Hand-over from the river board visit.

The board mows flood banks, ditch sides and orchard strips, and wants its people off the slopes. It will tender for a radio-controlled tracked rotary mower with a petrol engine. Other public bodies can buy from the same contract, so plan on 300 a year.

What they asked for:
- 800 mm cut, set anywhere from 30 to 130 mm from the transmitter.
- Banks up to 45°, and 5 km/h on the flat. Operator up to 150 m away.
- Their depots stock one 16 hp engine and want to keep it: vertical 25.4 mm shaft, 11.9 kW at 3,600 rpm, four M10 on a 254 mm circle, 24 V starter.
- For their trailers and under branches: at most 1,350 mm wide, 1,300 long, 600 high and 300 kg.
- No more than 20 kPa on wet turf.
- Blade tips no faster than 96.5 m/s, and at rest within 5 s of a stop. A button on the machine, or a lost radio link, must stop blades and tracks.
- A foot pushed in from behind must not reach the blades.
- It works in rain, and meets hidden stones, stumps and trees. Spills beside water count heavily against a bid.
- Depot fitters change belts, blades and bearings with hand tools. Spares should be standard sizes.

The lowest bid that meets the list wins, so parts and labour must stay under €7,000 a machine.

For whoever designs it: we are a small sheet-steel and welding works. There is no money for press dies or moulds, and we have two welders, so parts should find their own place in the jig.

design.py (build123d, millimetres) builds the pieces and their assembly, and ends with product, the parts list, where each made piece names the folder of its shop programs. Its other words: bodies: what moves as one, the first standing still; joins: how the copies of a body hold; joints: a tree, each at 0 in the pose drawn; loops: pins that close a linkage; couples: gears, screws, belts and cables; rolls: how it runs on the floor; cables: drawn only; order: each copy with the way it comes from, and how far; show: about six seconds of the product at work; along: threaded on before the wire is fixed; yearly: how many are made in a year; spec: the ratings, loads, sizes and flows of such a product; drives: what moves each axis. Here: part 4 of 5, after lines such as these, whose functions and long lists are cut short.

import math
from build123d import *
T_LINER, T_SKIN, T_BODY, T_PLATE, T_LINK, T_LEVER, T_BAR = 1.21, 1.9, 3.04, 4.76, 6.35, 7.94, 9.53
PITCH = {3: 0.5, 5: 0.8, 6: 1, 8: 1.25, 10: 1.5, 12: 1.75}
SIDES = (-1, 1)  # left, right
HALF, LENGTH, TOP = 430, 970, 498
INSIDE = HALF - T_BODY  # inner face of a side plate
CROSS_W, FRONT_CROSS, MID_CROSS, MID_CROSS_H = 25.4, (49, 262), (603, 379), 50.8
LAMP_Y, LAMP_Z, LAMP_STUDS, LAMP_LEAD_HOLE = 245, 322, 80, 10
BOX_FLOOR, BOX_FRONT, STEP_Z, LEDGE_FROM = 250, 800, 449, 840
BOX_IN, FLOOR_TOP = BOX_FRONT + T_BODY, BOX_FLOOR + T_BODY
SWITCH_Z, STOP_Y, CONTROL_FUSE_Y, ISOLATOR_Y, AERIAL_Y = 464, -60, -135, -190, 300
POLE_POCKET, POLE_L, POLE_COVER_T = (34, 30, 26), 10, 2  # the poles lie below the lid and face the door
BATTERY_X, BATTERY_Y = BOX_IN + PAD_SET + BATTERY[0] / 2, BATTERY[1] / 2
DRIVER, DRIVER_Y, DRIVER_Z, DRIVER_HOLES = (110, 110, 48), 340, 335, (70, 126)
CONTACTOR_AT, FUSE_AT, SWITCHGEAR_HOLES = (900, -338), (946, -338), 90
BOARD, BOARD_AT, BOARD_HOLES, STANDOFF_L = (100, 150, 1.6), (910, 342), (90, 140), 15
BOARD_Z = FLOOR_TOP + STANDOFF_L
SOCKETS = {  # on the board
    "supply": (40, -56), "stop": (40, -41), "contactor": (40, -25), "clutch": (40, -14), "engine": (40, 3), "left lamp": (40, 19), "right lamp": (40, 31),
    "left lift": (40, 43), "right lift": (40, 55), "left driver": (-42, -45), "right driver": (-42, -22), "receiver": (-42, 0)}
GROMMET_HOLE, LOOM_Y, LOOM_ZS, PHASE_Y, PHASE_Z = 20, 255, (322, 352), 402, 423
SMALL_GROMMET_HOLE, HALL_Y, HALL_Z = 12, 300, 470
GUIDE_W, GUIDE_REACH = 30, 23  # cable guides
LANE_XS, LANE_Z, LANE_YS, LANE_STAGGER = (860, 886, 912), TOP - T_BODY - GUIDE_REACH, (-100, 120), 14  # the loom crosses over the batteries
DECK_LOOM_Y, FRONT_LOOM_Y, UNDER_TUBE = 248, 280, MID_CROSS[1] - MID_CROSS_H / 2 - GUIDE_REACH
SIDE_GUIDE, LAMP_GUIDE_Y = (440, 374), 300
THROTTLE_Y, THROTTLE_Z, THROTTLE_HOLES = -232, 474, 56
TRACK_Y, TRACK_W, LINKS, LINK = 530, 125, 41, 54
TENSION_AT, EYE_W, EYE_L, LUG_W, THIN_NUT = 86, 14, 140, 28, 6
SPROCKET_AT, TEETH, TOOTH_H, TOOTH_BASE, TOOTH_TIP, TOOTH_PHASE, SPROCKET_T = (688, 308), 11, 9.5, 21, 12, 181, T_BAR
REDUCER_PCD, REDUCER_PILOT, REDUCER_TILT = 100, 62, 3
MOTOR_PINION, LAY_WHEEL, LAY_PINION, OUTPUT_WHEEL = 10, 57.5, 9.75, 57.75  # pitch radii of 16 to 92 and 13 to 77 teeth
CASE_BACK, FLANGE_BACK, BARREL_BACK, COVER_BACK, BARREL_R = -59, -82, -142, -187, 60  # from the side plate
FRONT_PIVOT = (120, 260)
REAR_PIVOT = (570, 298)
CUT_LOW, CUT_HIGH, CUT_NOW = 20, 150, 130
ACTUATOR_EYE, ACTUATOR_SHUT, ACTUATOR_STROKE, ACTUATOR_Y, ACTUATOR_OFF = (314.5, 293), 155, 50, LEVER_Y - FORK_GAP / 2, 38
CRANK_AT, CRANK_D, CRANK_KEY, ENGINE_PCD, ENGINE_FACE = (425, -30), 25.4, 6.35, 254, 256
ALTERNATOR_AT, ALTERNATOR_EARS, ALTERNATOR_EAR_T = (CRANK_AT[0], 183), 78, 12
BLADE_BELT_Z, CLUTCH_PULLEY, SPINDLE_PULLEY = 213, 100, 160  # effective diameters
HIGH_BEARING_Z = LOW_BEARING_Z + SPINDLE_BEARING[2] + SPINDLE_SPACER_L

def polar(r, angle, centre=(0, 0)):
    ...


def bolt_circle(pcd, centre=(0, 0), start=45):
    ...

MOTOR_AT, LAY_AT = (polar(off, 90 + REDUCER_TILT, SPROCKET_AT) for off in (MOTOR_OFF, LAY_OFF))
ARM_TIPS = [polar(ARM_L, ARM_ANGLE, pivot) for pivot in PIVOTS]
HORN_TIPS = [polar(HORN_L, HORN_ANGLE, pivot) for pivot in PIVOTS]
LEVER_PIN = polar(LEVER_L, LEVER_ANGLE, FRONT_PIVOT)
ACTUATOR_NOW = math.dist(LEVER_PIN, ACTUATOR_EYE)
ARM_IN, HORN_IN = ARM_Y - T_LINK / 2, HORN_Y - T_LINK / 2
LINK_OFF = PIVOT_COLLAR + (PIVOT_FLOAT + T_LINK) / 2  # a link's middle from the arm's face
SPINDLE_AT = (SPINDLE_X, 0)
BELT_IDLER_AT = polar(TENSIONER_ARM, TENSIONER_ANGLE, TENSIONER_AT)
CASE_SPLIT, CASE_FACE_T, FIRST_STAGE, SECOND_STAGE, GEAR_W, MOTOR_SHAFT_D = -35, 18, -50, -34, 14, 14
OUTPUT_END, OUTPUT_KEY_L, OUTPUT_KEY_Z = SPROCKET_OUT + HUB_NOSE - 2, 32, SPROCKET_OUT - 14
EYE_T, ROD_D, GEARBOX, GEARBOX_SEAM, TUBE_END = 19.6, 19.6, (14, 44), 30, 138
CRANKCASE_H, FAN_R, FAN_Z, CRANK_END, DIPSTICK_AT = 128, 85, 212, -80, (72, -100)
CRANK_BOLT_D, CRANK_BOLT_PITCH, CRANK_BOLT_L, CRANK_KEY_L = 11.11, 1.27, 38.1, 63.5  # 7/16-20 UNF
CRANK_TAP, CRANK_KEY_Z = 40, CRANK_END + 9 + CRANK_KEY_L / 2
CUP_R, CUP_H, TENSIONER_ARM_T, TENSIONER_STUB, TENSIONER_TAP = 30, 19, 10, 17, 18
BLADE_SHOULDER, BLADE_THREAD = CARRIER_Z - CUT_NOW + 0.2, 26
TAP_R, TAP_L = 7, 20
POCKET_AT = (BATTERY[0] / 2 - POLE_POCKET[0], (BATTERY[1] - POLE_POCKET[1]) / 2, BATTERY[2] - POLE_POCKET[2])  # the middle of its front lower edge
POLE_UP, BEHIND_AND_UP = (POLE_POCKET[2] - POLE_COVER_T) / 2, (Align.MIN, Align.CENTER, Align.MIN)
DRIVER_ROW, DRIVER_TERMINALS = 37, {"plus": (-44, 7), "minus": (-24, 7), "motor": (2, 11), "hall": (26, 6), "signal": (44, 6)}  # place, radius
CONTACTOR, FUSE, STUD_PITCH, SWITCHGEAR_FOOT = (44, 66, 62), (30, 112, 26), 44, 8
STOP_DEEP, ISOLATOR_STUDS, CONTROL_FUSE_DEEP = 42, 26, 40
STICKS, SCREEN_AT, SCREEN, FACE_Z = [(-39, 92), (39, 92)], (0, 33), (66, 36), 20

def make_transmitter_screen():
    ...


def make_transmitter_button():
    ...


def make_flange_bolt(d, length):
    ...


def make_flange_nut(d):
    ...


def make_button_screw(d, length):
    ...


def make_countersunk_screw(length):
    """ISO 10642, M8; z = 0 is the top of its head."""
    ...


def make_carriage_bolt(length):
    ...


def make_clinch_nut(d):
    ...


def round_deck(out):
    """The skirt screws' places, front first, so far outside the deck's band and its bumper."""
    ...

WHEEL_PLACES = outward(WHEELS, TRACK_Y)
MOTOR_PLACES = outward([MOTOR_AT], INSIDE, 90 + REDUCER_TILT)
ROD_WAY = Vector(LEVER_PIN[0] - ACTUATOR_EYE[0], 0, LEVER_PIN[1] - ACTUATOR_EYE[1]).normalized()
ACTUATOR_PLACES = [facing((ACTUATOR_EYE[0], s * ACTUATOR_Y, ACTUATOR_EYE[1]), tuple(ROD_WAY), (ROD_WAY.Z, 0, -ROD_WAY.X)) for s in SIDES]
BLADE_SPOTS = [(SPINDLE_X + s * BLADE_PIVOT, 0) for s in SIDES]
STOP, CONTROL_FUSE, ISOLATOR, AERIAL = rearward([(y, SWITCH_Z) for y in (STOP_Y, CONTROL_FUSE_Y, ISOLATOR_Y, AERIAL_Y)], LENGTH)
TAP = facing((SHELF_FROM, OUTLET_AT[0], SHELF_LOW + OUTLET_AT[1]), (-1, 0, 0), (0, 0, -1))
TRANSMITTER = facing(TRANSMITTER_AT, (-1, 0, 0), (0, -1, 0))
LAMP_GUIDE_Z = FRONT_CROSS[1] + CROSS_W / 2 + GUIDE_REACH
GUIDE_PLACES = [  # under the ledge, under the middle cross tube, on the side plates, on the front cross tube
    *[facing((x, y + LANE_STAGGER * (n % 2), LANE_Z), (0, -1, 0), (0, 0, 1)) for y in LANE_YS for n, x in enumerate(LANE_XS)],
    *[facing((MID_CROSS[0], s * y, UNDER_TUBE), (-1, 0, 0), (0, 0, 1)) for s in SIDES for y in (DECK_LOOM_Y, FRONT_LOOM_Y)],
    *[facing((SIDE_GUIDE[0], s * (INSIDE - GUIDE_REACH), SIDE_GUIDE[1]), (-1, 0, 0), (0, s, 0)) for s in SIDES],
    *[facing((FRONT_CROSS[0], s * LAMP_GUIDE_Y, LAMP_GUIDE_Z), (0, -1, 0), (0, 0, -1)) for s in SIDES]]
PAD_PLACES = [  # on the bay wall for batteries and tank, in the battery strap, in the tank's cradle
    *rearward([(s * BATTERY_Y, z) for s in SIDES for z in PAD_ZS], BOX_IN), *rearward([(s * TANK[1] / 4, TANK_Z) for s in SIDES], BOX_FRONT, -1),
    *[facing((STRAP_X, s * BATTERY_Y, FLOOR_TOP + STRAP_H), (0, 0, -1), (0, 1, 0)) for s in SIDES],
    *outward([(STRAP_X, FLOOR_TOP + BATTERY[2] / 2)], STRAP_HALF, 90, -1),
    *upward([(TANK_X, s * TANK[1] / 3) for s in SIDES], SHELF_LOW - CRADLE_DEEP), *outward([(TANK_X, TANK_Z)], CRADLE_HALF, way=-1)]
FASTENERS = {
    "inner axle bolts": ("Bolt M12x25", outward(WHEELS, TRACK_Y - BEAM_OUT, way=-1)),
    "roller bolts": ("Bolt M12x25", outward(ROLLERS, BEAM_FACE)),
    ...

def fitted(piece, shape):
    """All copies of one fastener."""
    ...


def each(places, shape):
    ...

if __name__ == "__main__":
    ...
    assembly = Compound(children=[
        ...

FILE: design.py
        TRANSMITTER * Pos(*SCREEN_AT, FACE_Z - 4) * make_transmitter_screen(),  # Transmitter screen-1
        *each([TRANSMITTER * Pos(x, 126, FACE_Z) for x in (-27, 0, 27)], make_transmitter_button()),  # Transmitter button

        *fitted("Bolt M12x25", make_flange_bolt(12, 25)),  # Bolt M12x25
        *fitted("Bolt M12x40", make_flange_bolt(12, 40)),  # Bolt M12x40
        *fitted("Bolt M10x20", make_flange_bolt(10, 20)),  # Bolt M10x20
        *fitted("Bolt M10x25", make_flange_bolt(10, 25)),  # Bolt M10x25
        *fitted("Bolt M10x35", make_flange_bolt(10, 35)),  # Bolt M10x35
        *fitted("Bolt M8x20", make_flange_bolt(8, 20)),  # Bolt M8x20
        *fitted("Bolt M6x12", make_flange_bolt(6, 12)),  # Bolt M6x12
        *fitted("Carriage bolt M8x30", make_carriage_bolt(30)),  # Carriage bolt M8x30
        *fitted("Countersunk screw M8x20", make_countersunk_screw(20)),  # Countersunk screw M8x20
        *fitted("Screw M8x30", make_button_screw(8, 30)),  # Screw M8x30
        *fitted("Screw M8x20", make_button_screw(8, 20)),  # Screw M8x20
        *fitted("Screw M6x12", make_button_screw(6, 12)),  # Screw M6x12
        *fitted("Screw M5x10", make_button_screw(5, 10)),  # Screw M5x10
        *fitted("Nut M10", make_flange_nut(10)),  # Nut M10
        *fitted("Nut M8", make_flange_nut(8)),  # Nut M8
        *fitted("Nut M5", make_flange_nut(5)),  # Nut M5
        *fitted("Clinch nut M8", make_clinch_nut(8)),  # Clinch nut M8
        *fitted("Clinch nut M6", make_clinch_nut(6)),  # Clinch nut M6
        *fitted("Clinch nut M5", make_clinch_nut(5)),  # Clinch nut M5
    ])


# ---------------------------------------------------------------- product

def copies(piece, *numbers):
    return [f"{piece}-{n}" for n in numbers]


def first(piece, count):
    return copies(piece, *range(1, count + 1))


def used(*uses):
    """The copies of these sets of fasteners."""
    counts, names = {}, {}
    for use, (piece, places) in FASTENERS.items():
        before = counts.get(piece, 0)
        counts[piece] = before + len(places)
        names[use] = copies(piece, *range(before + 1, counts[piece] + 1))
    return [name for use in uses for name in names[use]]


def thread(male, d, start, end, pitch=None):
    ends = [[0, 0, p] if isinstance(p, (int, float)) else list(p) for p in (start, end)]
    return {"male": male, "d": d, "pitch": pitch or PITCH[d], "from": ends[0], "to": ends[1]}


def made(material, finish, *names):
    return {name: {"folder": name.lower().replace(" ", "_"), "material": material, "finish": finish} for name in names}


def bought(name, material, finish, grams, **more):
    return {"bought": name, "material": material, "finish": finish, "grams": grams, **more}


def flange_bolt(d, length, grams, finish="zinc steel"):
    return bought(f"serrated lock bolt with hex flange head M{d} x {length}, class 8.8, zinc plated", "steel, class 8.8", finish, grams, threads=[thread(True, d, -2 * PITCH[d], -length)])


def flange_nut(d, grams):
    return bought(f"serrated flange nut M{d}, class 8, zinc plated, DIN 6923", "steel, class 8", "zinc steel", grams, threads=[thread(False, d, 0, d)])


STEEL, GREY, BLACK, ZINC, DARK = "mild steel S235", "#484a4f paint", "#232427 paint", "zinc steel", "#2c2d30 zinc steel"
GEARMOTOR = "brushless motor 24 V 1900 W 5700 rpm, 3.2 N m, with Hall sensors, 4 N m spring brake and 34:1 spur gearbox"
ACTUATOR = f"electric linear actuator 24 V, 3000 N, 3 mm/s, stroke {ACTUATOR_STROKE}, 10 mm pins, self-locking to 6000 N, with end switches, IP65"
PETROL_ENGINE = "vertical-shaft petrol engine 452 cc, 11.9 kW at 3600 rpm, shaft 25.4 mm, 24 V electric start"  # with its pulse fuel pump
PTO_CLUTCH = "electromagnetic blade clutch with 10 N m brake, 24 V 50 W, 110 N m, bore 25.4 mm, 8PK pulley 100"
BELT_TENSIONER = "automatic belt tensioner, 22 N m with friction damper, arm 90, flat pulley 65 x 32 on a sealed ball bearing"  # 300 N in the slack side
GENERATOR = "self-exciting alternator 28 V 70 A with rectifier and regulator, A pulley 71"
LEAD_BATTERY = "sealed lead-acid battery 12 V 40 Ah with sunk front terminals and clip-on covers"
STOP_BUTTON = "latching mushroom stop switch, 2 NC 10 A, IP65, for a 22 mm hole in 3 mm sheet"
MAIN_SWITCH = "battery isolator switch 24 V 200 A with quarter-turn key, 22 mm panel hole"
PANEL_FUSE = "panel fuse holder with 15 A fuse 6.3 x 32, 12 mm hole, IP67"
RADIO = "2.4 GHz diversity receiver 5 V, serial output with failsafe, two low bulkhead aerials"
HANDSET = "2.4 GHz radio transmitter, 8 channels, 200 m, with its own battery"
LAMP = "LED work lamp 24 V 6 W, IP67, two M5 studs"
HAND_THROTTLE = "friction throttle lever for a Bowden cable"
PETROL_TANK = "petrol tank 5 L with sealed cap and its inward vacuum valve, roll-over vent valve, weighted pick-up and tap"
FOOT_THREADS = [thread(False, 5, (0, s * SWITCHGEAR_HOLES / 2, 0), (0, s * SWITCHGEAR_HOLES / 2, SWITCHGEAR_FOOT)) for s in SIDES]

PIECES = {
    **made("structural steel S355", GREY, "Side plate", "Chassis plate"),
    **made(STEEL, GREY, "Top rail", "Nose bar", "Front cross tube", "Middle cross tube", "Knee", "Bay wall", "Rear wall", "Shelf", "Grip tube", "Grip cap", "Cable guide",
           "Actuator ledge", "Actuator lug", "Actuator cheek", "Hood rest", "Step strip", "Track beam",
           "Beam strut", "Beam gusset", "Tension lug", "Hood", "Vent liner", "Hood rib", "Front panel", "Rear door", "Front strip", "Rear strip"),
    **made(STEEL, BLACK, "Lift shaft", "Lift arm", "Tie horn", "Lift lever", "Lever cheek", "Tie rod", "Deck top", "Deck rib", "Deck rim", "Bumper", "Front band", "Belt well", "Belt hatch",
           "Front hanger", "Rear hanger", "Engine stand", "Belt guard", "Tank cradle", "Battery strap"),
    **made(STEEL, ZINC, "Wheel spacer", "Spindle spacer", "Spindle housing", "Pulley washer"),
    **made(STEEL, DARK, "Tension washer", "End washer"),
    **made("steel C45", ZINC, "Wheel axle", "Pivot bush", "Pivot stub", "Spindle"),
    **made("steel C45", DARK, "Sprocket hub"),
    **made("steel C45", "#8d9878 zinc steel", "Sprocket"),
    **made("ductile iron", "#7c8084 zinc steel", "Idler", "Roller"),
    **made("steel C45", ZINC, "Spindle pulley"),  # its short keyway takes the clutch's full torque at each start
    **made(STEEL, ZINC, "Crank pulley"),
    **made("structural steel S355", BLACK, "Blade carrier"),
    **made("alloy steel 42CrMo4", "#232427 paint", "Blade"),
    **made("aluminium 5052-H32", "aluminium", "Rating plate"),
    **made("rubber NR", "black rubber", "Front skirt", "Rear skirt"),
    **made("rubber NBR", "black rubber", "Rubber pad"),
    **made("FR4", "green plastic", "Control board"),
    **made(STEEL, BLACK, "Toe bar"),
    "Track": bought(f"rubber track {TRACK_W} x {LINK} x {LINKS} with steel cords and core bars", "rubber", "#2a2a2c rubber", 7500),
    "Gear case": bought(GEARMOTOR, "aluminium", "black paint", 1100, threads=[thread(False, 10, (*p, 0), (*p, 1 - CASE_FACE_T)) for p in bolt_circle(REDUCER_PCD)]),
    "Gear cover": bought(GEARMOTOR, "aluminium", "black paint", 450),
    "Output shaft": bought(GEARMOTOR, "steel", "bright steel", 1600, threads=[thread(False, 10, OUTPUT_END, OUTPUT_END - 24)]),
    "Layshaft": bought(GEARMOTOR, "steel", "bright steel", 1000),
    "Motor rotor": bought(GEARMOTOR, "steel", "bright steel", 1200),
    "Motor stator": bought(GEARMOTOR, "steel and copper", "copper", 1900),
    "Motor barrel": bought(GEARMOTOR, "aluminium", "#e4e5e8 paint", 500),
    "Motor flange": bought(GEARMOTOR, "aluminium", "black paint", 450),
    "Motor brake": bought(GEARMOTOR, "steel", DARK, 1500),
    "Motor cover": bought(GEARMOTOR, "aluminium", "black paint", 250),
    "Actuator housing": bought(ACTUATOR, "aluminium and zinc", "#a8a497 aluminium", 400),
    "Actuator motor": bought(ACTUATOR, "steel", "#a8a497 aluminium", 273),
    "Actuator rod": bought(ACTUATOR, "stainless steel", "chrome", 217),
    "Engine block": bought(PETROL_ENGINE, "aluminium", "#55565a aluminium", 15500, threads=[thread(False, 10, (*p, 0), (*p, 26)) for p in bolt_circle(ENGINE_PCD)]),
    "Engine shroud": bought(PETROL_ENGINE, "PP", "black plastic", 900),
    "Fan ring": bought(PETROL_ENGINE, "PP", "#e03a22 plastic", 40),
    "Fan screen": bought(PETROL_ENGINE, "PP", "black plastic", 60),
    "Air cleaner": bought(PETROL_ENGINE, "PP", "black plastic", 900),
    "Silencer": bought(PETROL_ENGINE, "steel", DARK, 1600),
    "Starter": bought(PETROL_ENGINE, "steel", DARK, 1800),
    "Dipstick": bought(PETROL_ENGINE, "PA6", "black plastic", 40),
    "Crankshaft": bought(PETROL_ENGINE, "steel", "bright steel", 8200, threads=[thread(False, CRANK_BOLT_D, CRANK_END, CRANK_END + CRANK_TAP, CRANK_BOLT_PITCH)]),
    "Crank key": bought("square key 1/4 x 1/4 x 2-1/2 inch", "steel C45", "bright steel", 20),
    "Crank bolt": bought("hex bolt 7/16-20 UNF x 1-1/2, fully threaded, with captive washer, grade 8", "steel", ZINC, 75, threads=[thread(True, CRANK_BOLT_D, -1.5, -CRANK_BOLT_L, CRANK_BOLT_PITCH)]),
    "Clutch rotor": bought(PTO_CLUTCH, "steel", ZINC, 850),
    "Clutch pulley": bought(PTO_CLUTCH, "steel", ZINC, 1000),
    "Clutch coil": bought(PTO_CLUTCH, "steel and copper", DARK, 1300),
    "Alternator": bought(GENERATOR, "aluminium and copper", "aluminium", 2900),
    "Alternator rotor": bought(GENERATOR, "steel", ZINC, 1900),
    "Tensioner cup": bought(BELT_TENSIONER, "aluminium and spring steel", "aluminium", 230, threads=[thread(False, 10, 0, TENSIONER_TAP)]),
    "Tensioner arm": bought(BELT_TENSIONER, "aluminium", "aluminium", 170),
    "Tensioner pulley": bought(BELT_TENSIONER, "steel", DARK, 260),
    "Blade belt": bought("ribbed belt 8PK780, EPDM with aramid cords", "rubber", "black rubber", 110),
    "Charge belt": bought("cogged V-belt AX27, 13 x 8, inside length 686", "rubber", "black rubber", 75),
    "Blade bolt": bought("mower blade shoulder bolt M12, 20 mm shoulder, class 10.9", "steel, class 10.9", DARK, 80, threads=[thread(True, 12, -6, -BLADE_THREAD)]),
    "Blade nut": bought("nylon-insert lock nut ISO 7040 M12, class 10", "steel, class 10", ZINC, 18, threads=[thread(False, 12, 0, 14.4)]),
    "Fuel tank": bought(PETROL_TANK, "HDPE", "black plastic", 850),
    "Fuel cap": bought(PETROL_TANK, "PA6", "black plastic", 30),
    "Fuel tap": bought(PETROL_TANK, "brass", "brass", 32),
    "Tap lever": bought(PETROL_TANK, "PA6", "red plastic", 2),
    "Battery": bought(LEAD_BATTERY, "lead and ABS", "black plastic", 11500),
    "Pole cover": bought(LEAD_BATTERY, "ABS", "black plastic", 4),
    "Motor driver": bought("brushless motor driver 24 V, 90 A continuous, 120 A peak, supply current limited to 50 A, with Hall inputs and brake output, potted, IP67", "aluminium", "aluminium", 700),
    "Contactor": bought("sealed DC contactor 200 A, coil 24 V 8 W", "PA6", "black plastic", 420, threads=FOOT_THREADS),
    "Main fuse": bought("two bolt-down fuses 125 A 32 V in a covered twin holder", "PA6", "black plastic", 150, threads=FOOT_THREADS),
    "Stop body": bought(STOP_BUTTON, "pa6", "yellow plastic", 28, threads=[thread(True, 22, -13, -0.5, 1.5)]),
    "Stop head": bought(STOP_BUTTON, "pa6", "red plastic", 14),
    "Stop nut": bought(STOP_BUTTON, "pa6", "grey plastic", 4, threads=[thread(False, 22, 0, 6, 1.5)]),
    "Isolator": bought(MAIN_SWITCH, "PA6", "black plastic", 150, threads=[thread(True, 22, -2, 16 - T_BODY, 1.5)]),
    "Isolator nut": bought(MAIN_SWITCH, "PA6", "black plastic", 4, threads=[thread(False, 22, 0, 6, 1.5)]),
    "Isolator key": bought(MAIN_SWITCH, "PA6", "red plastic", 12),
    "Fuse socket": bought(PANEL_FUSE, "PBT", "black plastic", 12, threads=[thread(True, 12, -2, 9, 1)]),
    "Fuse cap": bought(PANEL_FUSE, "PBT", "black plastic", 4, threads=[thread(False, 12, 0, 10, 1)]),
    "Receiver": bought(RADIO, "ABS", "black plastic", 20, threads=[thread(True, 8, -2, 12 - T_BODY, 0.75)]),
    "Aerial socket": bought(RADIO, "brass", "brass", 8, threads=[thread(True, 8, -2, 12 - T_BODY, 0.75)]),
    "Aerial": bought(RADIO, "TPU", "black plastic", 8, threads=[thread(False, 8, 0, 10, 0.75)]),
    "Lamp base": bought(LAMP, "PC", "clear", 110, threads=[thread(True, 5, (s * LAMP_STUDS / 2, 0, 0), (s * LAMP_STUDS / 2, 0, -10)) for s in SIDES]),
    "Lamp rim": bought(LAMP, "PC", "#ee4a3c plastic", 30),
    "Lamp lens": bought(LAMP, "PC", "#e9e7e2 plastic", 30),
    "Throttle case": bought(HAND_THROTTLE, "PA6", "black plastic", 60),
    "Throttle lever": bought(HAND_THROTTLE, "steel", "black plastic", 30),
    "Transmitter case": bought(HANDSET, "ABS", "#ececee plastic", 380),
    "Transmitter stick": bought(HANDSET, "ABS", "black plastic", 20),
    "Transmitter screen": bought(HANDSET, "glass", "#3c4650 plastic", 15),
    "Transmitter button": bought(HANDSET, "ABS", "#66676b plastic", 1),
    # Both rings of each bearing are pressed, so it has the greater clearance
    **{f"{use} bearing {ring}": bought(f"ball bearing {size}-2RS, sealed, clearance C3", "bearing steel", "bright steel", grams)
       for use, size, masses in (("Wheel", 6204, (36, 70)), ("Spindle", 6306, (120, 230))) for ring, grams in zip(("inner", "outer"), masses)},
    "Wheel circlip": bought("bore circlip DIN 472 47 x 1.75, groove 49.5 x 1.85", "spring steel", "blackened spring steel", 6.5, flexible=True),
    "Spindle circlip": bought("bore circlip DIN 472 72 x 2.5, groove 75 x 2.65", "spring steel", "blackened spring steel", 20, flexible=True),
    "Sprocket key": bought("parallel key DIN6885 A 8 x 7 x 32, steel C45", "steel C45", "bright steel", 13),
    "Spindle key": bought("parallel key DIN6885 B 8 x 7 x 14, steel C45", "steel C45", "bright steel", 6),
    "Spindle collar": bought("support washer DIN 988 S 30 x 42 x 2.5", "spring steel", "bright steel", 13),
    "Lift bush": bought("flanged sintered bush 16 x 22 x 16, flange 28 x 3", "sintered bronze SINT-A50, oil-soaked", "bronze, brass-coloured", 24),
    "Actuator pin": bought("shoulder screw 10 x 30, M8, ISO 7379, 12.9, with locking patch", "alloy steel 12.9", DARK, 33, threads=[thread(True, 8, 0, -13)]),
    "Eye bolt": bought(f"eye bolt DIN 444 LB M12 x {EYE_L}, threaded up to the eye, class 8.8", "steel, class 8.8", DARK, 155, threads=[thread(True, 12, (18, 0, EYE_W / 2), (EYE_L, 0, EYE_W / 2))]),
    "Wheel shim": bought("shim ring DIN 988 20 x 28 x 0.5", "steel", "bright steel", 1.2),
    "Lift shim": bought("shim ring DIN 988 16 x 22 x 1", "steel", "bright steel", 1.4),
    "Gap washer": bought("self-adhesive EPDM washer 6.4 x 16 x 2", "rubber EPDM", "black rubber", 0.4),
    "Skirt sleeve": bought("steel spacer 8.4 x 12 x 4, zinc plated", "steel", ZINC, 1.8),
    "Tension nut": {"bought": "ISO4035 M12"},

    "Grommet": bought("push-in rubber grommet, hole 20, bore 15, plate 3", "rubber", "black rubber", 2.2),
    "Small grommet": bought("push-in rubber grommet, hole 12, bore 8, plate 3", "rubber", "black rubber", 0.9),
    "Stand grommet": bought("push-in rubber grommet, hole 12, bore 8, plate 5", "rubber", "black rubber", 1.2),
    "Rivet": bought("blind rivet 3.2 x 8, dome, aluminium, grip 3.5 to 5", "aluminium AlMg3.5", "aluminium", 0.2, set=True),
    "Standoff": bought("hexagon pillar M3 x 15, tapped through", "brass", "brass", 2.4, threads=[thread(False, 3, 0, STANDOFF_L)]),
    "Skirt washer": {"bought": "ISO7089 M8", "finish": ZINC}, "Board screw": {"bought": "ISO7045 M3x8", "finish": ZINC},
    **{f"Screw {size}": {"bought": f"ISO7380 {size}", "finish": ZINC} for size in ("M8x30", "M8x20", "M6x12", "M5x10")},
    "Countersunk screw M8x20": {"bought": "ISO10642 M8x20", "finish": ZINC},
    "Carriage bolt M8x30": bought("cup head bolt with short square neck ISO 8678 M8 x 30, class 8.8, zinc plated", "steel, class 8.8", ZINC, 19, threads=[thread(True, 8, -8, -30)]),
    "Clinch nut M8": bought("self-clinching nut M8, hole 10.5, zinc plated", "hardened steel", ZINC, 3.5, threads=[thread(False, 8, -0.9, 5.5)]),
    "Clinch nut M6": {"bought": "CLINCH M6"}, "Clinch nut M5": {"bought": "CLINCH M5"},
    "Bolt M12x25": flange_bolt(12, 25, 46), "Bolt M12x40": flange_bolt(12, 40, 58, DARK),
    "Bolt M10x20": flange_bolt(10, 20, 27), "Bolt M10x25": flange_bolt(10, 25, 30), "Bolt M10x35": flange_bolt(10, 35, 36),
    "Bolt M8x20": flange_bolt(8, 20, 17, DARK), "Bolt M6x12": flange_bolt(6, 12, 7),
    "Nut M10": flange_nut(10, 12), "Nut M8": flange_nut(8, 8), "Nut M5": flange_nut(5, 2),
}

LEFT_RIGHT = {1: "left", 2: "right"}
WHEEL_NAMES = [f"{side} {wheel}" for side in LEFT_RIGHT.values() for wheel in ("front idler", "rear idler", "front roller", "rear roller")]
WHEEL_COPIES = [*copies("Idler", 1, 2), *copies("Roller", 1, 2), *copies("Idler", 3, 4), *copies("Roller", 3, 4)]
ENGINE_PARTS = ["Engine block-1", "Engine shroud-1", "Fan ring-1", "Fan screen-1", "Air cleaner-1", "Silencer-1", "Starter-1", "Dipstick-1"]
PADS = first("Rubber pad", len(PAD_PLACES))
HANGERS, GAP_WASHERS = first("Front hanger", 2) + first("Rear hanger", 2), first("Gap washer", 8)
DECK_WELDMENT = ["Deck top-1", *first("Deck rim", 2), "Bumper-1", "Front band-1", "Belt well-1", *HANGERS, *first("Deck rib", 4)]

BODIES = {
    "frame": ["Side plate-1"],
    **{name: [copy, *copies("Wheel bearing outer", 2 * n - 1, 2 * n), f"Wheel circlip-{n}"] for n, (name, copy) in enumerate(zip(WHEEL_NAMES, WHEEL_COPIES), 1)},
    **{f"{side} sprocket": [f"Output shaft-{n}", f"Sprocket key-{n}", f"Sprocket hub-{n}", f"Sprocket-{n}", f"End washer-{n}", used("hub bolts")[n - 1], *used("sprocket bolts")[4 * n - 4:4 * n]]
       for n, side in LEFT_RIGHT.items()},
    **{f"{side} layshaft": [f"Layshaft-{n}"] for n, side in LEFT_RIGHT.items()},
    **{f"{side} motor": [f"Motor rotor-{n}"] for n, side in LEFT_RIGHT.items()},
    **{f"{end} shaft": [f"Lift shaft-{n}", *copies("Lift arm", n, n + 2), *copies("Tie horn", n, n + 2), *copies("Lift bush", n, n + 2), *copies("Pivot bush", n, n + 2, n + 4, n + 6),
                        *used("hanger bolts", "hanger nuts", "tie bolts", "tie nuts")[n - 1::2], *more]
       for n, end, more in ((1, "front", first("Lift lever", 2) + first("Lever cheek", 2) + first("Actuator pin", 2)), (2, "rear", []))},
    **{f"{side} tie rod": [f"Tie rod-{n}"] for n, side in LEFT_RIGHT.items()},
    **{f"{side} actuator": [f"Actuator housing-{n}", f"Actuator motor-{n}"] for n, side in LEFT_RIGHT.items()},
    **{f"{side} actuator rod": [f"Actuator rod-{n}"] for n, side in LEFT_RIGHT.items()},
    "deck": [*DECK_WELDMENT, "Toe bar-1", "Front skirt-1", "Front strip-1", "Rear skirt-1", "Rear strip-1", *first("Skirt washer", 20), *first("Skirt sleeve", 20),
             "Engine stand-1", "Belt guard-1", "Belt hatch-1", "Stand grommet-1",
             "Spindle housing-1", *first("Spindle bearing outer", 2), "Spindle circlip-1", *ENGINE_PARTS, "Clutch coil-1", "Alternator-1", "Blade belt-1", "Charge belt-1",
             "Tensioner cup-1", "Tensioner arm-1",
             *used("skirt screws", "skirt nuts", "housing screws", "housing clinch nuts", "tensioner bolt", "torque pin", "torque pin nut",
                   "engine bolts", "alternator bolts", "alternator nuts", "stand bolts", "stand nuts", "guard bolts", "guard clinch nuts", "hatch screws", "hatch clinch nuts")],
    "crankshaft": ["Crankshaft-1", "Crank key-1", "Crank pulley-1", "Clutch rotor-1", "Clutch pulley-1", "Crank bolt-1"],
    "alternator": ["Alternator rotor-1"], "tensioner pulley": ["Tensioner pulley-1"],
    "rotor": ["Spindle-1", *first("Spindle bearing inner", 2), "Spindle spacer-1", "Spindle collar-1", "Spindle key-1", "Spindle pulley-1", "Pulley washer-1", "Blade carrier-1",
              *first("Blade bolt", 2), *first("Blade nut", 2), *used("carrier bolts", "pulley screw")],
    "front blade": ["Blade-1"], "rear blade": ["Blade-2"],
    "throttle": ["Throttle lever-1"], "stop button": ["Stop head-1"], "isolator": ["Isolator key-1"], "fuel tap": ["Tap lever-1"],
}


def joined(how, one, others):
    return [[one, other, how] for other in others]


JOINS = [
    *[join for n in (1, 2) for join in (
        *joined("weld", f"Side plate-{n}", [f"Chassis plate-{n}", f"Top rail-{n}", "Front cross tube-1", "Middle cross tube-1", "Bay wall-1", "Rear wall-1",
                                             f"Knee-{n}", f"Actuator ledge-{n}", f"Grip tube-{n}", f"Cable guide-{10 + n}", *copies("Hood rest", 2 * n - 1, 2 * n)]),
        *joined("weld", f"Actuator ledge-{n}", [f"Actuator lug-{n}", f"Actuator cheek-{n}"]),
        *joined("weld", "Middle cross tube-1", [f"Knee-{n}", *copies("Cable guide", 5 + 2 * n, 6 + 2 * n)]),
        ["Front cross tube-1", f"Cable guide-{12 + n}", "weld"], [f"Grip tube-{n}", f"Grip cap-{n}", "weld"],
        *joined("weld", f"Deck rib-{n}", first(("Front hanger", "Rear hanger")[n - 1], 2)),
        *joined("weld", f"Deck rib-{n + 2}", [f"Front hanger-{n}", f"Rear hanger-{n}"]), [f"Deck rim-{n}", "Toe bar-1", "weld"],
        *joined("weld", f"Chassis plate-{n}", copies("Beam strut", 2 * n - 1, 2 * n) + copies("Beam gusset", 2 * n - 1, 2 * n) + ["Nose bar-1"]),
        *joined("weld", f"Track beam-{n}", copies("Beam strut", 2 * n - 1, 2 * n) + copies("Tension lug", 2 * n - 1, 2 * n)),
        *joined("weld", "Hood-1", [f"Vent liner-{n}", f"Hood rib-{n}"]),  # the liners are spot welded
        *joined("glue", f"Hood rib-{n}", GAP_WASHERS[2 * n - 2:2 * n]),
        *joined("weld", f"Lift shaft-{n}", copies("Lift arm", n, n + 2) + copies("Tie horn", n, n + 2)),
        *joined("press", f"Lift shaft-{n}", copies("Lift bush", n, n + 2)),
        *joined("weld", "Lift shaft-1", [f"Lift lever-{n}", f"Lever cheek-{n}"]),
        ["Spindle housing-1", f"Spindle bearing outer-{n}", "press"],
        ["Spindle-1", f"Spindle bearing inner-{n}", "press"])],
    *[[f"Beam strut-{n}", f"Beam gusset-{n}", "weld"] for n in range(1, 5)],
    *joined("weld", "Bay wall-1", ["Rear wall-1", "Shelf-1"]), ["Middle cross tube-1", "Shelf-1", "weld"], *joined("weld", "Rear wall-1", first("Cable guide", 6)),
    *joined("weld", "Deck top-1", DECK_WELDMENT[1:]),
    *[join for n, copy in enumerate(WHEEL_COPIES, 1) for join in (
        *joined("press", copy, copies("Wheel bearing outer", 2 * n - 1, 2 * n)),
        *joined("press", f"Wheel axle-{n}", copies("Wheel bearing inner", 2 * n - 1, 2 * n)), [copy, f"Wheel circlip-{n}", "snap"])],
    ["Spindle housing-1", "Spindle circlip-1", "snap"], ["Engine stand-1", "Stand grommet-1", "snap"], *joined("snap", "Bay wall-1", first("Grommet", 6) + first("Small grommet", 2)),
    *[[f"Cable guide-{n}", f"Grommet-{6 + n}", "snap"] for n in range(1, len(GUIDE_PLACES) + 1)],
    *[[f"Hood rib-{k // 2 + 1}", nut, "press"] for k, nut in enumerate(used("hood clinch nuts"))],
    *joined("press", "Deck top-1", used("guard clinch nuts")),
    *joined("press", "Belt well-1", used("hatch clinch nuts", "housing clinch nuts")),
    *joined("press", "Shelf-1", used("cradle clinch nuts")),
    *joined("press", "Front panel-1", used("panel clinch nuts")), *joined("glue", "Front panel-1", GAP_WASHERS[4:]),
    *joined("press", "Rear wall-1", used("door clinch nuts")),
    *joined("press", "Bay wall-1", used("driver clinch nuts", "throttle clinch nuts", "step clinch nuts")),
    *joined("press", "Battery strap-1", used("strap clinch nuts")),
    *joined("stake", "Side plate-1", first("Rivet", 4)),
    *joined("glue", "Bay wall-1", PADS[:6]), *joined("glue", "Battery strap-1", PADS[6:10]), *joined("glue", "Tank cradle-1", PADS[10:]),
    ["Transmitter case-1", "Shelf-1", "rests"],
]

Y_AXIS, Z_AXIS = [0, 1, 0], [0, 0, 1]
STROKE = [ACTUATOR_SHUT - ACTUATOR_NOW, ACTUATOR_SHUT + ACTUATOR_STROKE - ACTUATOR_NOW]  # from end switch to end switch: the cut goes from 20 to 151


def at(spot, y):
    return [spot[0], y, spot[1]]


def hinge(name, on, point, axis, moves=None, **more):
    return {"name": name, "type": "hinge", "on": on, "moves": moves or name, "at": list(point), "axis": axis, **more}


JOINTS = [
    *[hinge(f"{side} {name}", "frame", at(spot, s * y), [0, -1, 0]) for s, side in zip(SIDES, LEFT_RIGHT.values())
      for name, spot, y in (("sprocket", SPROCKET_AT, TRACK_Y), ("layshaft", LAY_AT, INSIDE + SECOND_STAGE), ("motor", MOTOR_AT, INSIDE + FLANGE_BACK))],
    *[hinge(name, "frame", place.position, [0, -1, 0]) for name, place in zip(WHEEL_NAMES, WHEEL_PLACES)],
    hinge("front shaft", "frame", at(FRONT_PIVOT, 0), [0, -1, 0]),
    hinge("rear shaft", "frame", at(REAR_PIVOT, 0), [0, -1, 0]),
    hinge("deck", "front shaft", at(ARM_TIPS[0], 0), Y_AXIS),
    *[joint for s, side in zip(SIDES, LEFT_RIGHT.values()) for joint in (
        hinge(f"{side} tie rod", "front shaft", at(HORN_TIPS[0], s * (HORN_IN - LINK_OFF)), Y_AXIS),
        hinge(f"{side} actuator", "frame", at(ACTUATOR_EYE, s * ACTUATOR_Y), Y_AXIS),
        {"name": f"{side} lift", "type": "slide", "on": f"{side} actuator", "moves": f"{side} actuator rod", "at": at(LEVER_PIN, s * ACTUATOR_Y), "axis": list(ROD_WAY), "range": STROKE})],
    hinge("crankshaft", "deck", (*CRANK_AT, ENGINE_FACE), [0, 0, -1]),
    hinge("alternator", "deck", (*ALTERNATOR_AT, ENGINE_FACE), [0, 0, -1]),
    hinge("tensioner pulley", "deck", (*BELT_IDLER_AT, BLADE_BELT_Z), [0, 0, -1]),
    hinge("rotor", "deck", (*SPINDLE_AT, HIGH_BEARING_Z), [0, 0, -1]),
    # The blades swing freely, and their own speed holds them out
    *[hinge(name, "rotor", (*spot, CUT_NOW + T_PLATE / 2), Z_AXIS, holds_by="load") for name, spot in zip(("front blade", "rear blade"), BLADE_SPOTS)],
    hinge("throttle", "frame", (LEDGE_FROM - 17, THROTTLE_Y, THROTTLE_Z), [1, 0, 0], range=[-30, 30], holds_by=["Throttle case-1", "Throttle lever-1"]),
    hinge("isolator", "frame", ISOLATOR.position, [1, 0, 0], range=[0, 90], holds_by=["Isolator-1", "Isolator key-1"]),
    hinge("fuel tap", "frame", (TAP * Pos(0, TAP_R, TAP_L / 2)).position, [0, -1, 0], range=[0, 90], holds_by=["Fuel tap-1", "Tap lever-1"]),
    {"name": "stop button", "type": "slide", "on": "frame", "moves": "stop button", "at": [LENGTH + 11, STOP_Y, SWITCH_Z], "axis": [-1, 0, 0], "range": [0, 5]},
]

LOOPS = [
    {"between": ["deck", "rear shaft"], "type": "slot", "at": at(ARM_TIPS[1], 0), "axis": Y_AXIS, "along": [1, 0, 0]},
    *[loop for s, side in zip(SIDES, LEFT_RIGHT.values()) for loop in (
        {"between": [f"{side} tie rod", "rear shaft"], "at": at(HORN_TIPS[1], s * (HORN_IN - LINK_OFF)), "axis": Y_AXIS},
        {"between": [f"{side} actuator rod", "front shaft"], "at": at(LEVER_PIN, s * ACTUATOR_Y), "axis": Y_AXIS})],
]

COUPLES = [
    *[couple for n, side in LEFT_RIGHT.items() for couple in (
        {"follows": f"{side} layshaft", "drive": f"{side} sprocket", "ratio": -OUTPUT_WHEEL / LAY_PINION, "between": [f"Layshaft-{n}", f"Output shaft-{n}"], "unit": True},
        {"follows": f"{side} motor", "drive": f"{side} layshaft", "ratio": -LAY_WHEEL / MOTOR_PINION, "between": [f"Motor rotor-{n}", f"Layshaft-{n}"], "unit": True})],
    *[{"follows": name, "drive": f"{LEFT_RIGHT[k // 4 + 1]} sprocket", "between": [copy, f"Sprocket-{k // 4 + 1}"], "belt": f"Track-{k // 4 + 1}"}
      for k, (name, copy) in enumerate(zip(WHEEL_NAMES, WHEEL_COPIES))],
    {"follows": "rotor", "drive": "crankshaft", "between": ["Spindle pulley-1", "Clutch pulley-1"], "belt": "Blade belt-1"},
    {"follows": "tensioner pulley", "drive": "crankshaft", "between": ["Tensioner pulley-1", "Clutch pulley-1"], "belt": "Blade belt-1", "crossed": True},
    {"follows": "alternator", "drive": "crankshaft", "between": ["Alternator rotor-1", "Crank pulley-1"], "belt": "Charge belt-1"},
]

DRIVES = [
    *[{"joint": f"{side} sprocket", "by": [f"Motor stator-{n}", f"Motor rotor-{n}"], "rated": 102, "peak": 135, "speed": 1000, "brake": True} for n, side in LEFT_RIGHT.items()],
    *[{"joint": f"{side} lift", "by": [f"Actuator housing-{n}", f"Actuator rod-{n}"], "rated": 3000, "peak": 3000, "speed": 3, "brake": True} for n, side in LEFT_RIGHT.items()],
    {"joint": "crankshaft", "by": ["Engine block-1", "Crankshaft-1"], "rated": 31, "peak": 33, "speed": 21600},
]

ABOVE, BELOW, AHEAD, BEHIND, LEFT, RIGHT = [0, 0, 1], [0, 0, -1], [-1, 0, 0], [1, 0, 0], [0, -1, 0], [0, 1, 0]


def put(names, way=None, travel=60):
    step = {"put": [names] if isinstance(names, str) else list(names)}
    return {**step, "from": list(way), "travel": travel} if way else step


def lead_in(names, *moves):
    return {**put(names), "path": [list(move) for move in moves]}


def laid_on(names):
    return {**put(names), "in_place": "wound"}


def both_sides(names, travel=60, inside=False):
    """Copies that are listed left side first, each from its own side or from inside."""
    half = len(names) // 2
    return [put(names[:half], RIGHT if inside else LEFT, travel), put(names[half:], LEFT if inside else RIGHT, travel)]


def group(name, steps, way, travel):
    return [{"group": name, "steps": steps}, put("@" + name, way, travel)]


def wheel_steps(n):
    out, inside = (LEFT, RIGHT) if n <= 4 else (RIGHT, LEFT)
    bearing = lambda k: put([f"Wheel bearing inner-{k}", f"Wheel bearing outer-{k}"], inside)
    return group(WHEEL_NAMES[n - 1], [put(WHEEL_COPIES[n - 1]), bearing(2 * n - 1), put(f"Wheel spacer-{2 * n - 1}", inside), bearing(2 * n), put(f"Wheel circlip-{n}", inside, 20),
                                      put(f"Wheel axle-{n}", inside, 80), put(f"Wheel shim-{n}", out, 20), put(f"Wheel spacer-{2 * n}", out, 20)], BELOW, 120)


def drive_steps(n):
    s, out = SIDES[n - 1], (LEFT, RIGHT)[n - 1]
    unit = ("Gear case", "Gear cover", "Output shaft", "Layshaft", "Motor rotor", "Motor stator", "Motor barrel", "Motor flange", "Motor brake", "Motor cover")
    key_x, key_z = polar(1, TOOTH_PHASE)
    return [lead_in([f"{piece}-{n}" for piece in unit], (0, -s * 124.3, 0), (0, 0, 300)), put(used("reducer bolts")[4 * n - 4:4 * n], out),
            put(f"Sprocket key-{n}", (key_x, 0, key_z), 20), put(f"Sprocket hub-{n}", out), put(f"End washer-{n}", out), put(used("hub bolts")[n - 1], out),
            put(f"Sprocket-{n}", out), put(used("sprocket bolts")[4 * n - 4:4 * n], out)]


def tension_steps(n):
    out, along = (LEFT, RIGHT)[n > 2], (BEHIND, AHEAD)[n % 2]
    back = [-v for v in along]
    return [*group(f"tensioner {n}", [put(f"Eye bolt-{n}"), put(f"Tension nut-{2 * n - 1}", back, 80)], along, 80),
            put(f"Tension nut-{2 * n}", back, 80), put(f"Tension washer-{n}", ABOVE, 40), put(used("idler bolts")[n - 1], out)]


def shaft_steps(n):
    """A lift shaft is welded and fitted out, and then bolted to the deck on the bench, where both ends of its bolts lie open."""
    levers = both_sides(first("Lever cheek", 2)) + both_sides(first("Lift lever", 2)) if n == 1 else []
    return [*group(f"lift shaft {n}", [put(f"Lift shaft-{n}"), *both_sides(copies("Lift arm", n, n + 2), 140), *both_sides(copies("Tie horn", n, n + 2), 90), *levers,
                                       *[step for piece in ("Lift bush", "Lift shim", "Pivot stub") for step in both_sides(copies(piece, n, n + 2))]], ABOVE, 200),
            *both_sides(used("hanger bolts")[n - 1::2], 40, inside=True), *both_sides(used("hanger nuts")[n - 1::2], 20)]


def skirt_steps():
    ways = [list(Plane(place).z_dir) for place in round_deck(0)]
    steps = [put("Front skirt-1", AHEAD), put("Rear skirt-1", BEHIND), *[put(sleeve, way, 10) for way, sleeve in zip(ways, first("Skirt sleeve", len(ways)))],
             put("Front strip-1", AHEAD), put("Rear strip-1", BEHIND)]
    for way, washer, screw, nut in zip(ways, first("Skirt washer", len(ways)), used("skirt screws"), used("skirt nuts")):
        steps += [put(washer, way, 10), put(screw, way, 30), put(nut, [-v for v in way], 40)]
    return steps


BODY_STEPS = [
    put("Bay wall-1"), put(used("driver clinch nuts"), AHEAD, 20), put(used("throttle clinch nuts"), BEHIND, 20), put(used("step clinch nuts"), BELOW, 20),
    *group("rear wall", [put("Rear wall-1"), put(used("door clinch nuts"), AHEAD, 20), *[put(guide, BELOW) for guide in first("Cable guide", 6)]], ABOVE, 260),
    *group("shelf", [put("Shelf-1"), put(used("cradle clinch nuts"), ABOVE, 20), put("Middle cross tube-1", AHEAD),
                     put(first("Knee", 2), BEHIND), *[put(guide, BELOW) for guide in copies("Cable guide", 7, 8, 9, 10)]], AHEAD, 60),
    *[step for n, out, inside in ((1, LEFT, RIGHT), (2, RIGHT, LEFT)) for step in group(f"side {n}", [
        put(f"Side plate-{n}"), put([f"Top rail-{n}", f"Grip tube-{n}", f"Cable guide-{10 + n}", *copies("Hood rest", 2 * n - 1, 2 * n)], inside), put(f"Grip cap-{n}", inside),
        *group(f"fork {n}", [put(f"Actuator ledge-{n}"), put([f"Actuator lug-{n}", f"Actuator cheek-{n}"], ABOVE)], inside, 60),
        put(f"Chassis plate-{n}", out), put(copies("Beam strut", 2 * n - 1, 2 * n), out),
        put(copies("Beam gusset", 2 * n - 1, 2 * n), out), put(f"Track beam-{n}", out), put(copies("Tension lug", 2 * n - 1, 2 * n), out)], out, 60)],
    put("Front cross tube-1", AHEAD, 80), put(copies("Cable guide", 13, 14), ABOVE), put("Nose bar-1", AHEAD),
]

SPINDLE_STEPS = [
    put("Spindle housing-1"), put(["Spindle bearing inner-2", "Spindle bearing outer-2"], ABOVE, 80), put("Spindle circlip-1", ABOVE), put("Spindle spacer-1", ABOVE),
    put(["Spindle bearing inner-1", "Spindle bearing outer-1"], ABOVE), put("Spindle-1", BELOW, 120), put("Spindle collar-1", ABOVE), put("Spindle key-1", BEHIND, 20),
]

ENGINE_STEPS = [
    put("Engine stand-1"), put("Stand grommet-1", ABOVE, 20), put(ENGINE_PARTS + ["Crankshaft-1"], ABOVE, 80), put(used("engine bolts"), BELOW),
    put("Crank key-1", BEHIND, 20), put("Crank pulley-1", BELOW, 70), put(["Alternator-1", "Alternator rotor-1"], ABOVE), put(used("alternator bolts"), BELOW),
    put(used("alternator nuts"), ABOVE), laid_on("Charge belt-1"),
    put(["Clutch rotor-1", "Clutch pulley-1", "Clutch coil-1"], BELOW), put("Crank bolt-1", BELOW),
]

SWUNG_BACK = [10, 4, 0]
DECK_STEPS = [
    put("Deck top-1"), put(used("guard clinch nuts"), BELOW, 20), *both_sides(first("Deck rim", 2)), put("Front band-1", AHEAD),
    *group("belt well", [put("Belt well-1"), put(used("hatch clinch nuts", "housing clinch nuts"), ABOVE, 20)], BELOW, 100),
    put([*HANGERS, "Bumper-1"], ABOVE), put(first("Deck rib", 4), ABOVE), put("Toe bar-1", BELOW), *skirt_steps(),
    *group("spindle", SPINDLE_STEPS, BELOW, 130), put(used("housing screws"), BELOW),
    put(["Tensioner cup-1", "Tensioner arm-1", "Tensioner pulley-1"], ABOVE, 80), put(used("tensioner bolt"), BELOW),
    put("Spindle pulley-1", ABOVE), put("Pulley washer-1", ABOVE), put(used("pulley screw"), ABOVE),
    *both_sides(first("Pivot bush", 4), 20), *shaft_steps(1),
    {"group": "power unit", "steps": ENGINE_STEPS}, {**put("@power unit", ABOVE, 200), "aside": {"Tensioner arm-1": SWUNG_BACK, "Tensioner pulley-1": SWUNG_BACK}},
    put(used("stand bolts"), ABOVE, 30), put(used("stand nuts"), BELOW), laid_on("Blade belt-1"),
    *group("hatch", [put("Belt hatch-1"), put(used("torque pin"), BELOW), put(used("torque pin nut"), ABOVE)], BELOW, 60), put(used("hatch screws"), BELOW),
    put("Belt guard-1", ABOVE), put(used("guard bolts"), ABOVE), *shaft_steps(2),
    *both_sides(copies("Pivot bush", 5, 6, 7, 8), 20, inside=True), *[lead_in(f"Tie rod-{n}", (0, -s * 9.5, 0), (0, 0, 60)) for n, s in enumerate(SIDES, 1)],
    *both_sides(used("tie bolts"), 40, inside=True), *both_sides(used("tie nuts"), 17),
    *group("cutter", [put("Blade carrier-1"), put(first("Blade", 2), BELOW), put(first("Blade bolt", 2), BELOW), put(first("Blade nut", 2), ABOVE)], BELOW, 60),
    put(used("carrier bolts"), BELOW),
]

THROUGH_DOOR = (-17, 0, 0), (0, 0, -70), (130, 0, 0)
BOX_STEPS = [
    put(first("Grommet", 6) + first("Small grommet", 2), AHEAD, 20), put(PADS[:4], BEHIND, 200),
    *[put(f"Grommet-{n}", Plane(place).z_dir, 8) for n, place in enumerate(GUIDE_PLACES, 7)],
    put(["Stop body-1", "Stop head-1"], BEHIND), lead_in("Stop nut-1", (-42, 0, 0), *THROUGH_DOOR[1:]),
    lead_in(["Isolator-1", "Fuse socket-1", "Receiver-1"], *THROUGH_DOOR), put(["Isolator nut-1", "Fuse cap-1", "Aerial-1"], BEHIND), put("Isolator key-1", BEHIND),
    lead_in("Aerial socket-1", (17, 0, 0), *THROUGH_DOOR[1:]), put("Aerial-2", AHEAD),
    put(first("Motor driver", 2), BEHIND, 200), put(used("driver screws"), BEHIND, 200),
    put(["Contactor-1", "Main fuse-1"], BEHIND, 130), put(used("switchgear screws"), BELOW, 20),
    {"group": "controller", "steps": [put("Control board-1"), put(first("Standoff", 4), BELOW), put(first("Board screw", 4), ABOVE)]},
    lead_in("@controller", (0, -30, 0), (130, 0, 0)), put(copies("Board screw", 5, 6, 7, 8), BELOW, 20),
    *[put([f"Battery-{n}", *copies("Pole cover", 2 * n - 1, 2 * n)], BEHIND, 200) for n in LEFT_RIGHT],
    *group("battery strap", [put("Battery strap-1"), put(used("strap clinch nuts"), ABOVE), put(PADS[6:8], BELOW, 20), *both_sides(PADS[8:10], 20, inside=True)], BEHIND, 130),
    put(used("strap bolts"), BELOW, 20), put("Rear door-1", BEHIND), put(used("door screws"), BEHIND),
]

ORDER = [
    *BODY_STEPS,
    *[step for n in range(1, 9) for step in wheel_steps(n)],
    *both_sides(used("inner axle bolts"), 30, inside=True), *both_sides(used("roller bolts")),
    *[step for n in range(1, 5) for step in tension_steps(n)],
    *drive_steps(1), *drive_steps(2),
    put(PADS[4:6], AHEAD, 20), put(["Fuel tank-1", "Fuel cap-1", "Fuel tap-1", "Tap lever-1"], BELOW, 300),
    *group("cradle", [put("Tank cradle-1"), put(PADS[10:12], ABOVE), *both_sides(PADS[12:], 20, inside=True)], BELOW, 300), put(used("cradle bolts"), BELOW),
    *BOX_STEPS,
    *group("deck", DECK_STEPS, BELOW, 450), *both_sides(used("stub bolts")),
    *[lead_in([f"Actuator housing-{n}", f"Actuator motor-{n}", f"Actuator rod-{n}"], (ROD_WAY.Z * 250, 0, -ROD_WAY.X * 250)) for n in LEFT_RIGHT],
    *both_sides(first("Actuator pin", 2)), *[lead_in(f"Actuator pin-{n}", (0, -s * 90, 0), (0, 0, 250)) for n, s in enumerate(SIDES, 3)],
    laid_on(first("Track", 2)),
    put("Rating plate-1", LEFT), put(first("Rivet", 4), LEFT),
    put("Step strip-1", AHEAD, 30), put(used("step screws"), ABOVE),
    put(["Throttle case-1", "Throttle lever-1"], ABOVE), put(used("throttle screws"), AHEAD, 20),
    *group("front panel", [put("Front panel-1"), *both_sides(used("panel clinch nuts"), 20, inside=True), *both_sides(GAP_WASHERS[4:], 20),
                           *[put([f"Lamp {part}-{n}" for part in ("base", "rim", "lens")], AHEAD) for n in LEFT_RIGHT], put(used("lamp nuts"), BEHIND)], ABOVE, 160),
    *both_sides(used("panel screws")),
    *group("hood", [put("Hood-1"), put(first("Vent liner", 2) + first("Hood rib", 2), BELOW), *both_sides(used("hood clinch nuts"), 20, inside=True),
                    *both_sides(GAP_WASHERS[:4], 20)], ABOVE, 120),
    *both_sides(used("hood screws")),
    put(["Transmitter case-1", *first("Transmitter stick", 2), "Transmitter screen-1", *first("Transmitter button", 3)], ABOVE, 150),
]


# ---------------------------------------------------------------- cables

def laid(d, body, corners):
    """Straight runs on one body, with bends of three and a half diameters' radius at the corners."""
    corners = [Vector(corner) for corner in corners]
    ways = [(b - a).normalized() for a, b in zip(corners, corners[1:])]
    points = [(corners[0], ways[0])]
    for corner, before, after in zip(corners[1:], ways, ways[1:]):
        reach = 3.5 * d * math.tan(math.radians(before.get_angle(after)) / 2)
        points += [(corner - before * reach, before), (corner + after * reach, after)]
    points.append((corners[-1], ways[-1]))
    apart = [point for point, following in zip(points, points[1:]) if (following[0] - point[0]).length > 1] + points[-1:]
    return [[body, list(point), list(way)] for point, way in apart]


def cable(d, colour, frame=(), **moving):
    """A cable through the frame, then in a free loop to a body that moves."""
    runs = {"frame": frame, **moving}
    return {"d": d, "finish": f"{colour} rubber", "through": [point for body, corners in runs.items() if corners for point in laid(d, body.replace("_", " "), corners)]}


def driver(side, terminal, *way):
    """A route's last corners, into one of a driver's terminals from x = way[0]."""
    y, z = side * DRIVER_Y + DRIVER_TERMINALS[terminal][0], DRIVER_Z + DRIVER_ROW
    return [(x, y, z) for x in (*way, BOX_IN + DRIVER[2] + 6)]


def socket(name, rise, shift=0):
    """A route's first corners, up from a plug on the control board."""
    x, y = BOARD_AT[0] + SOCKETS[name][0], BOARD_AT[1] + SOCKETS[name][1] + shift
    return [(x, y, BOARD_Z + BOARD[2]), (x, y, rise)]


def lane(n, dx, dz, *ys):
    """Corners in one of the lanes that cross over the batteries, so that these slide out under the loom."""
    return [(LANE_XS[n] + dx, y, LANE_Z + dz) for y in ys]


def through_wall(side, level, dy, dz):
    return [(x, side * LOOM_Y + dy, LOOM_ZS[level] + dz) for x in (BOX_FRONT + 25, BOX_FRONT - 25)]


def under_tube(y, dz):
    return [(MID_CROSS[0] + dx, y, UNDER_TUBE + dz) for dx in (30, -22)]


def stud(unit_at, size, pitches):
    return unit_at[0], unit_at[1] + pitches * STUD_PITCH, FLOOR_TOP + size[2] + 10


def isolator_stud(side, *ys):
    return [(LENGTH - T_BODY - 41, y, SWITCH_Z + side * ISOLATOR_STUDS / 2) for y in ys]


HEAVY, PHASE = 8, 6.5  # 16 and 10 mm2
POLE_X, POLE_Y, POLE_Z = BATTERY_X + POCKET_AT[0] + POLE_L + HEAVY / 2, BATTERY_Y + POCKET_AT[1], FLOOR_TOP + POCKET_AT[2] + POLE_UP
FUSE_OUT, FUSE_IN, ENGINE_FUSE_OUT = (stud(FUSE_AT, FUSE, pitches) for pitches in (-1, 0, 1))
CONTACTOR_OUT, CONTACTOR_IN = (stud(CONTACTOR_AT, CONTACTOR, s / 2) for s in SIDES)
MINUS_Y, MINUS_Z = driver(1, "minus")[0][1:]
ALTERNATOR_EARTH, CRANKCASE_EARTH = Vector(ALTERNATOR_AT[0], ALTERNATOR_AT[1] - 62 - HEAVY / 2, 315), Vector(CRANK_AT[0], CRANK_AT[1] + 114 + HEAVY / 2, 365)
EARTH_BOW = Vector(-50, 0, 0)  # the lead between them lies in a bow, so that the alternator can slide


def motor_cables(s):
    gland = (MOTOR_PLACES[s > 0] * Pos(0, s * (BARREL_R + 2), FLANGE_BACK + 8)).position
    motor_y, hall_y = (driver(s, terminal)[0][1] for terminal in ("motor", "hall"))
    way = [gland, (760, gland.Y, gland.Z), (783, s * PHASE_Y, PHASE_Z), (886, s * PHASE_Y, PHASE_Z), (886, motor_y, PHASE_Z - 8), *driver(s, "motor", 886)]
    return [*[cable(PHASE, "red", [Vector(corner) + core for corner in way]) for core in ((0, 0, 3.9), (3.4, s * 3.4, -1.95), (-3.4, -s * 3.4, -1.95))],
            cable(4.5, "black", [(731, s * 262, 465), (775, s * 270, HALL_Z), (815, s * HALL_Y, HALL_Z), (874, s * HALL_Y, HALL_Z), (874, hall_y, 430), *driver(s, "hall", 874)])]


def front_cables(s, side, lift_way, lamp_way):
    """From the board to an actuator and a lamp."""
    def along_side(dz):
        x, z = SIDE_GUIDE
        return [*through_wall(s, 0, 0, dz), *under_tube(s * FRONT_LOOM_Y, dz)[:1], (548, s * FRONT_LOOM_Y, UNDER_TUBE + dz), (505, s * FRONT_LOOM_Y, z + dz + 6),
                (480, s * (INSIDE - GUIDE_REACH), z + dz), (x - 22, s * (INSIDE - GUIDE_REACH), z + dz)]

    gland = (ACTUATOR_PLACES[s > 0] * Pos(ACTUATOR_OFF, 0, GEARBOX[0] - 8)).position
    return [cable(5, "black", [*lift_way, *along_side(-3)], **{f"{side}_actuator": [gland - ROD_WAY * 12, gland]}),
            cable(4, "black", [*lamp_way, *along_side(3), (276, s * 370, 384), (170, s * 370, 358), (105, s * 370, 364), (FRONT_CROSS[0], s * 335, LAMP_GUIDE_Z),
                               (FRONT_CROSS[0], s * 272, LAMP_GUIDE_Z), (36, s * LAMP_Y, LAMP_Z), (8, s * LAMP_Y, LAMP_Z)])]


# Rails
#   Battery, 24 V 40 Ah: two batteries in series feed the middle stud of two 125 A fuses.
#   Engine, behind one fuse: the starter (90 A), and the alternator, which charges with 70 A at 28 V, all on 16 mm2 leads. It stays on the battery when the key is turned, so it dumps no load.
#   Switched, behind the other fuse and the isolator: all else. With the key off the ignition relay drops and stops the engine.
#   Traction, 24 V, 100 A at most: through the 200 A contactor to both motor drivers, on 16 mm2 leads.
#   Control, 24 V: 15 A fuse beside the isolator, 10 A fuse on the board; lamps (0.5 A), 5 V converter, and the stop button.
#   Safe, 24 V, 7.5 A at most: behind the stop button's first contact; contactor coil, clutch or starter solenoid, ignition relay and lift relays.
#   Logic, 5 V 0.5 A: microcontroller and receiver.
# Loads and inputs
#   Track motors, 90 A rated and 120 A peak: own driver, three red 10 mm2 leads. A driver takes 50 A at most, so it gives full torque up to 3 km/h.
#   Their Hall sensors and spring brakes: the same driver, thin eight-core lead.
#   Drivers' speed and direction: board, four-core leads. It lets the machine gain at most 0.3 m/s2 and back at 0.5 km/h at most, as it could tip backward on a bank. Lift actuators, 2.5 A each: reversing relays on the board, two-core leads; their end switches are inside them.
#   Blade clutch 2.1 A, contactor coil 0.35 A, starter solenoid 2 A, lamps: a MOSFET each on the board. Ignition: earthed by a relay's break contact, in the engine lead.
#   Starter and alternator return through the crankcase's earth lead. Stop button: four-core lead; its second contact tells the microcontroller. Receiver: three-core lead, and a coaxial one to the front aerial.
#   With the button pressed or the radio lost, the contactor drops, the brakes close, the clutch stops the blades in 3 s and the engine stops.
CABLES = [
    # batteries, main fuse, isolator, contactor and drivers
    cable(HEAVY, "black", [(POLE_X, s * (BATTERY_Y - POCKET_AT[1]), POLE_Z) for s in SIDES]),
    cable(HEAVY, "red", [(POLE_X, -POLE_Y, POLE_Z), (POLE_X, -244, POLE_Z), (*FUSE_IN[:2], POLE_Z), FUSE_IN]),
    cable(HEAVY, "red", [FUSE_OUT, (*FUSE_OUT[:2], SWITCH_Z + ISOLATOR_STUDS / 2), *isolator_stud(1, -280, ISOLATOR_Y - 7)]),
    cable(HEAVY, "red", [*isolator_stud(-1, ISOLATOR_Y - 7, -300), (*CONTACTOR_IN[:2], 380), CONTACTOR_IN]),
    cable(HEAVY, "red", [CONTACTOR_OUT, (*CONTACTOR_OUT[:2], 350), *driver(-1, "plus", 885)]),
    cable(HEAVY, "red", [Vector(CONTACTOR_OUT) + (7, 0, 0), (LANE_XS[2] - 3, -345, 380), *lane(2, -3, 0, -345, driver(1, "plus")[0][1]), *driver(1, "plus", LANE_XS[2] - 3)]),
    cable(HEAVY, "black", [(POLE_X, POLE_Y, POLE_Z + 4), (POLE_X, 238, POLE_Z + 4), (924, 278, POLE_Z), (924, MINUS_Y, MINUS_Z), *driver(1, "minus")]),
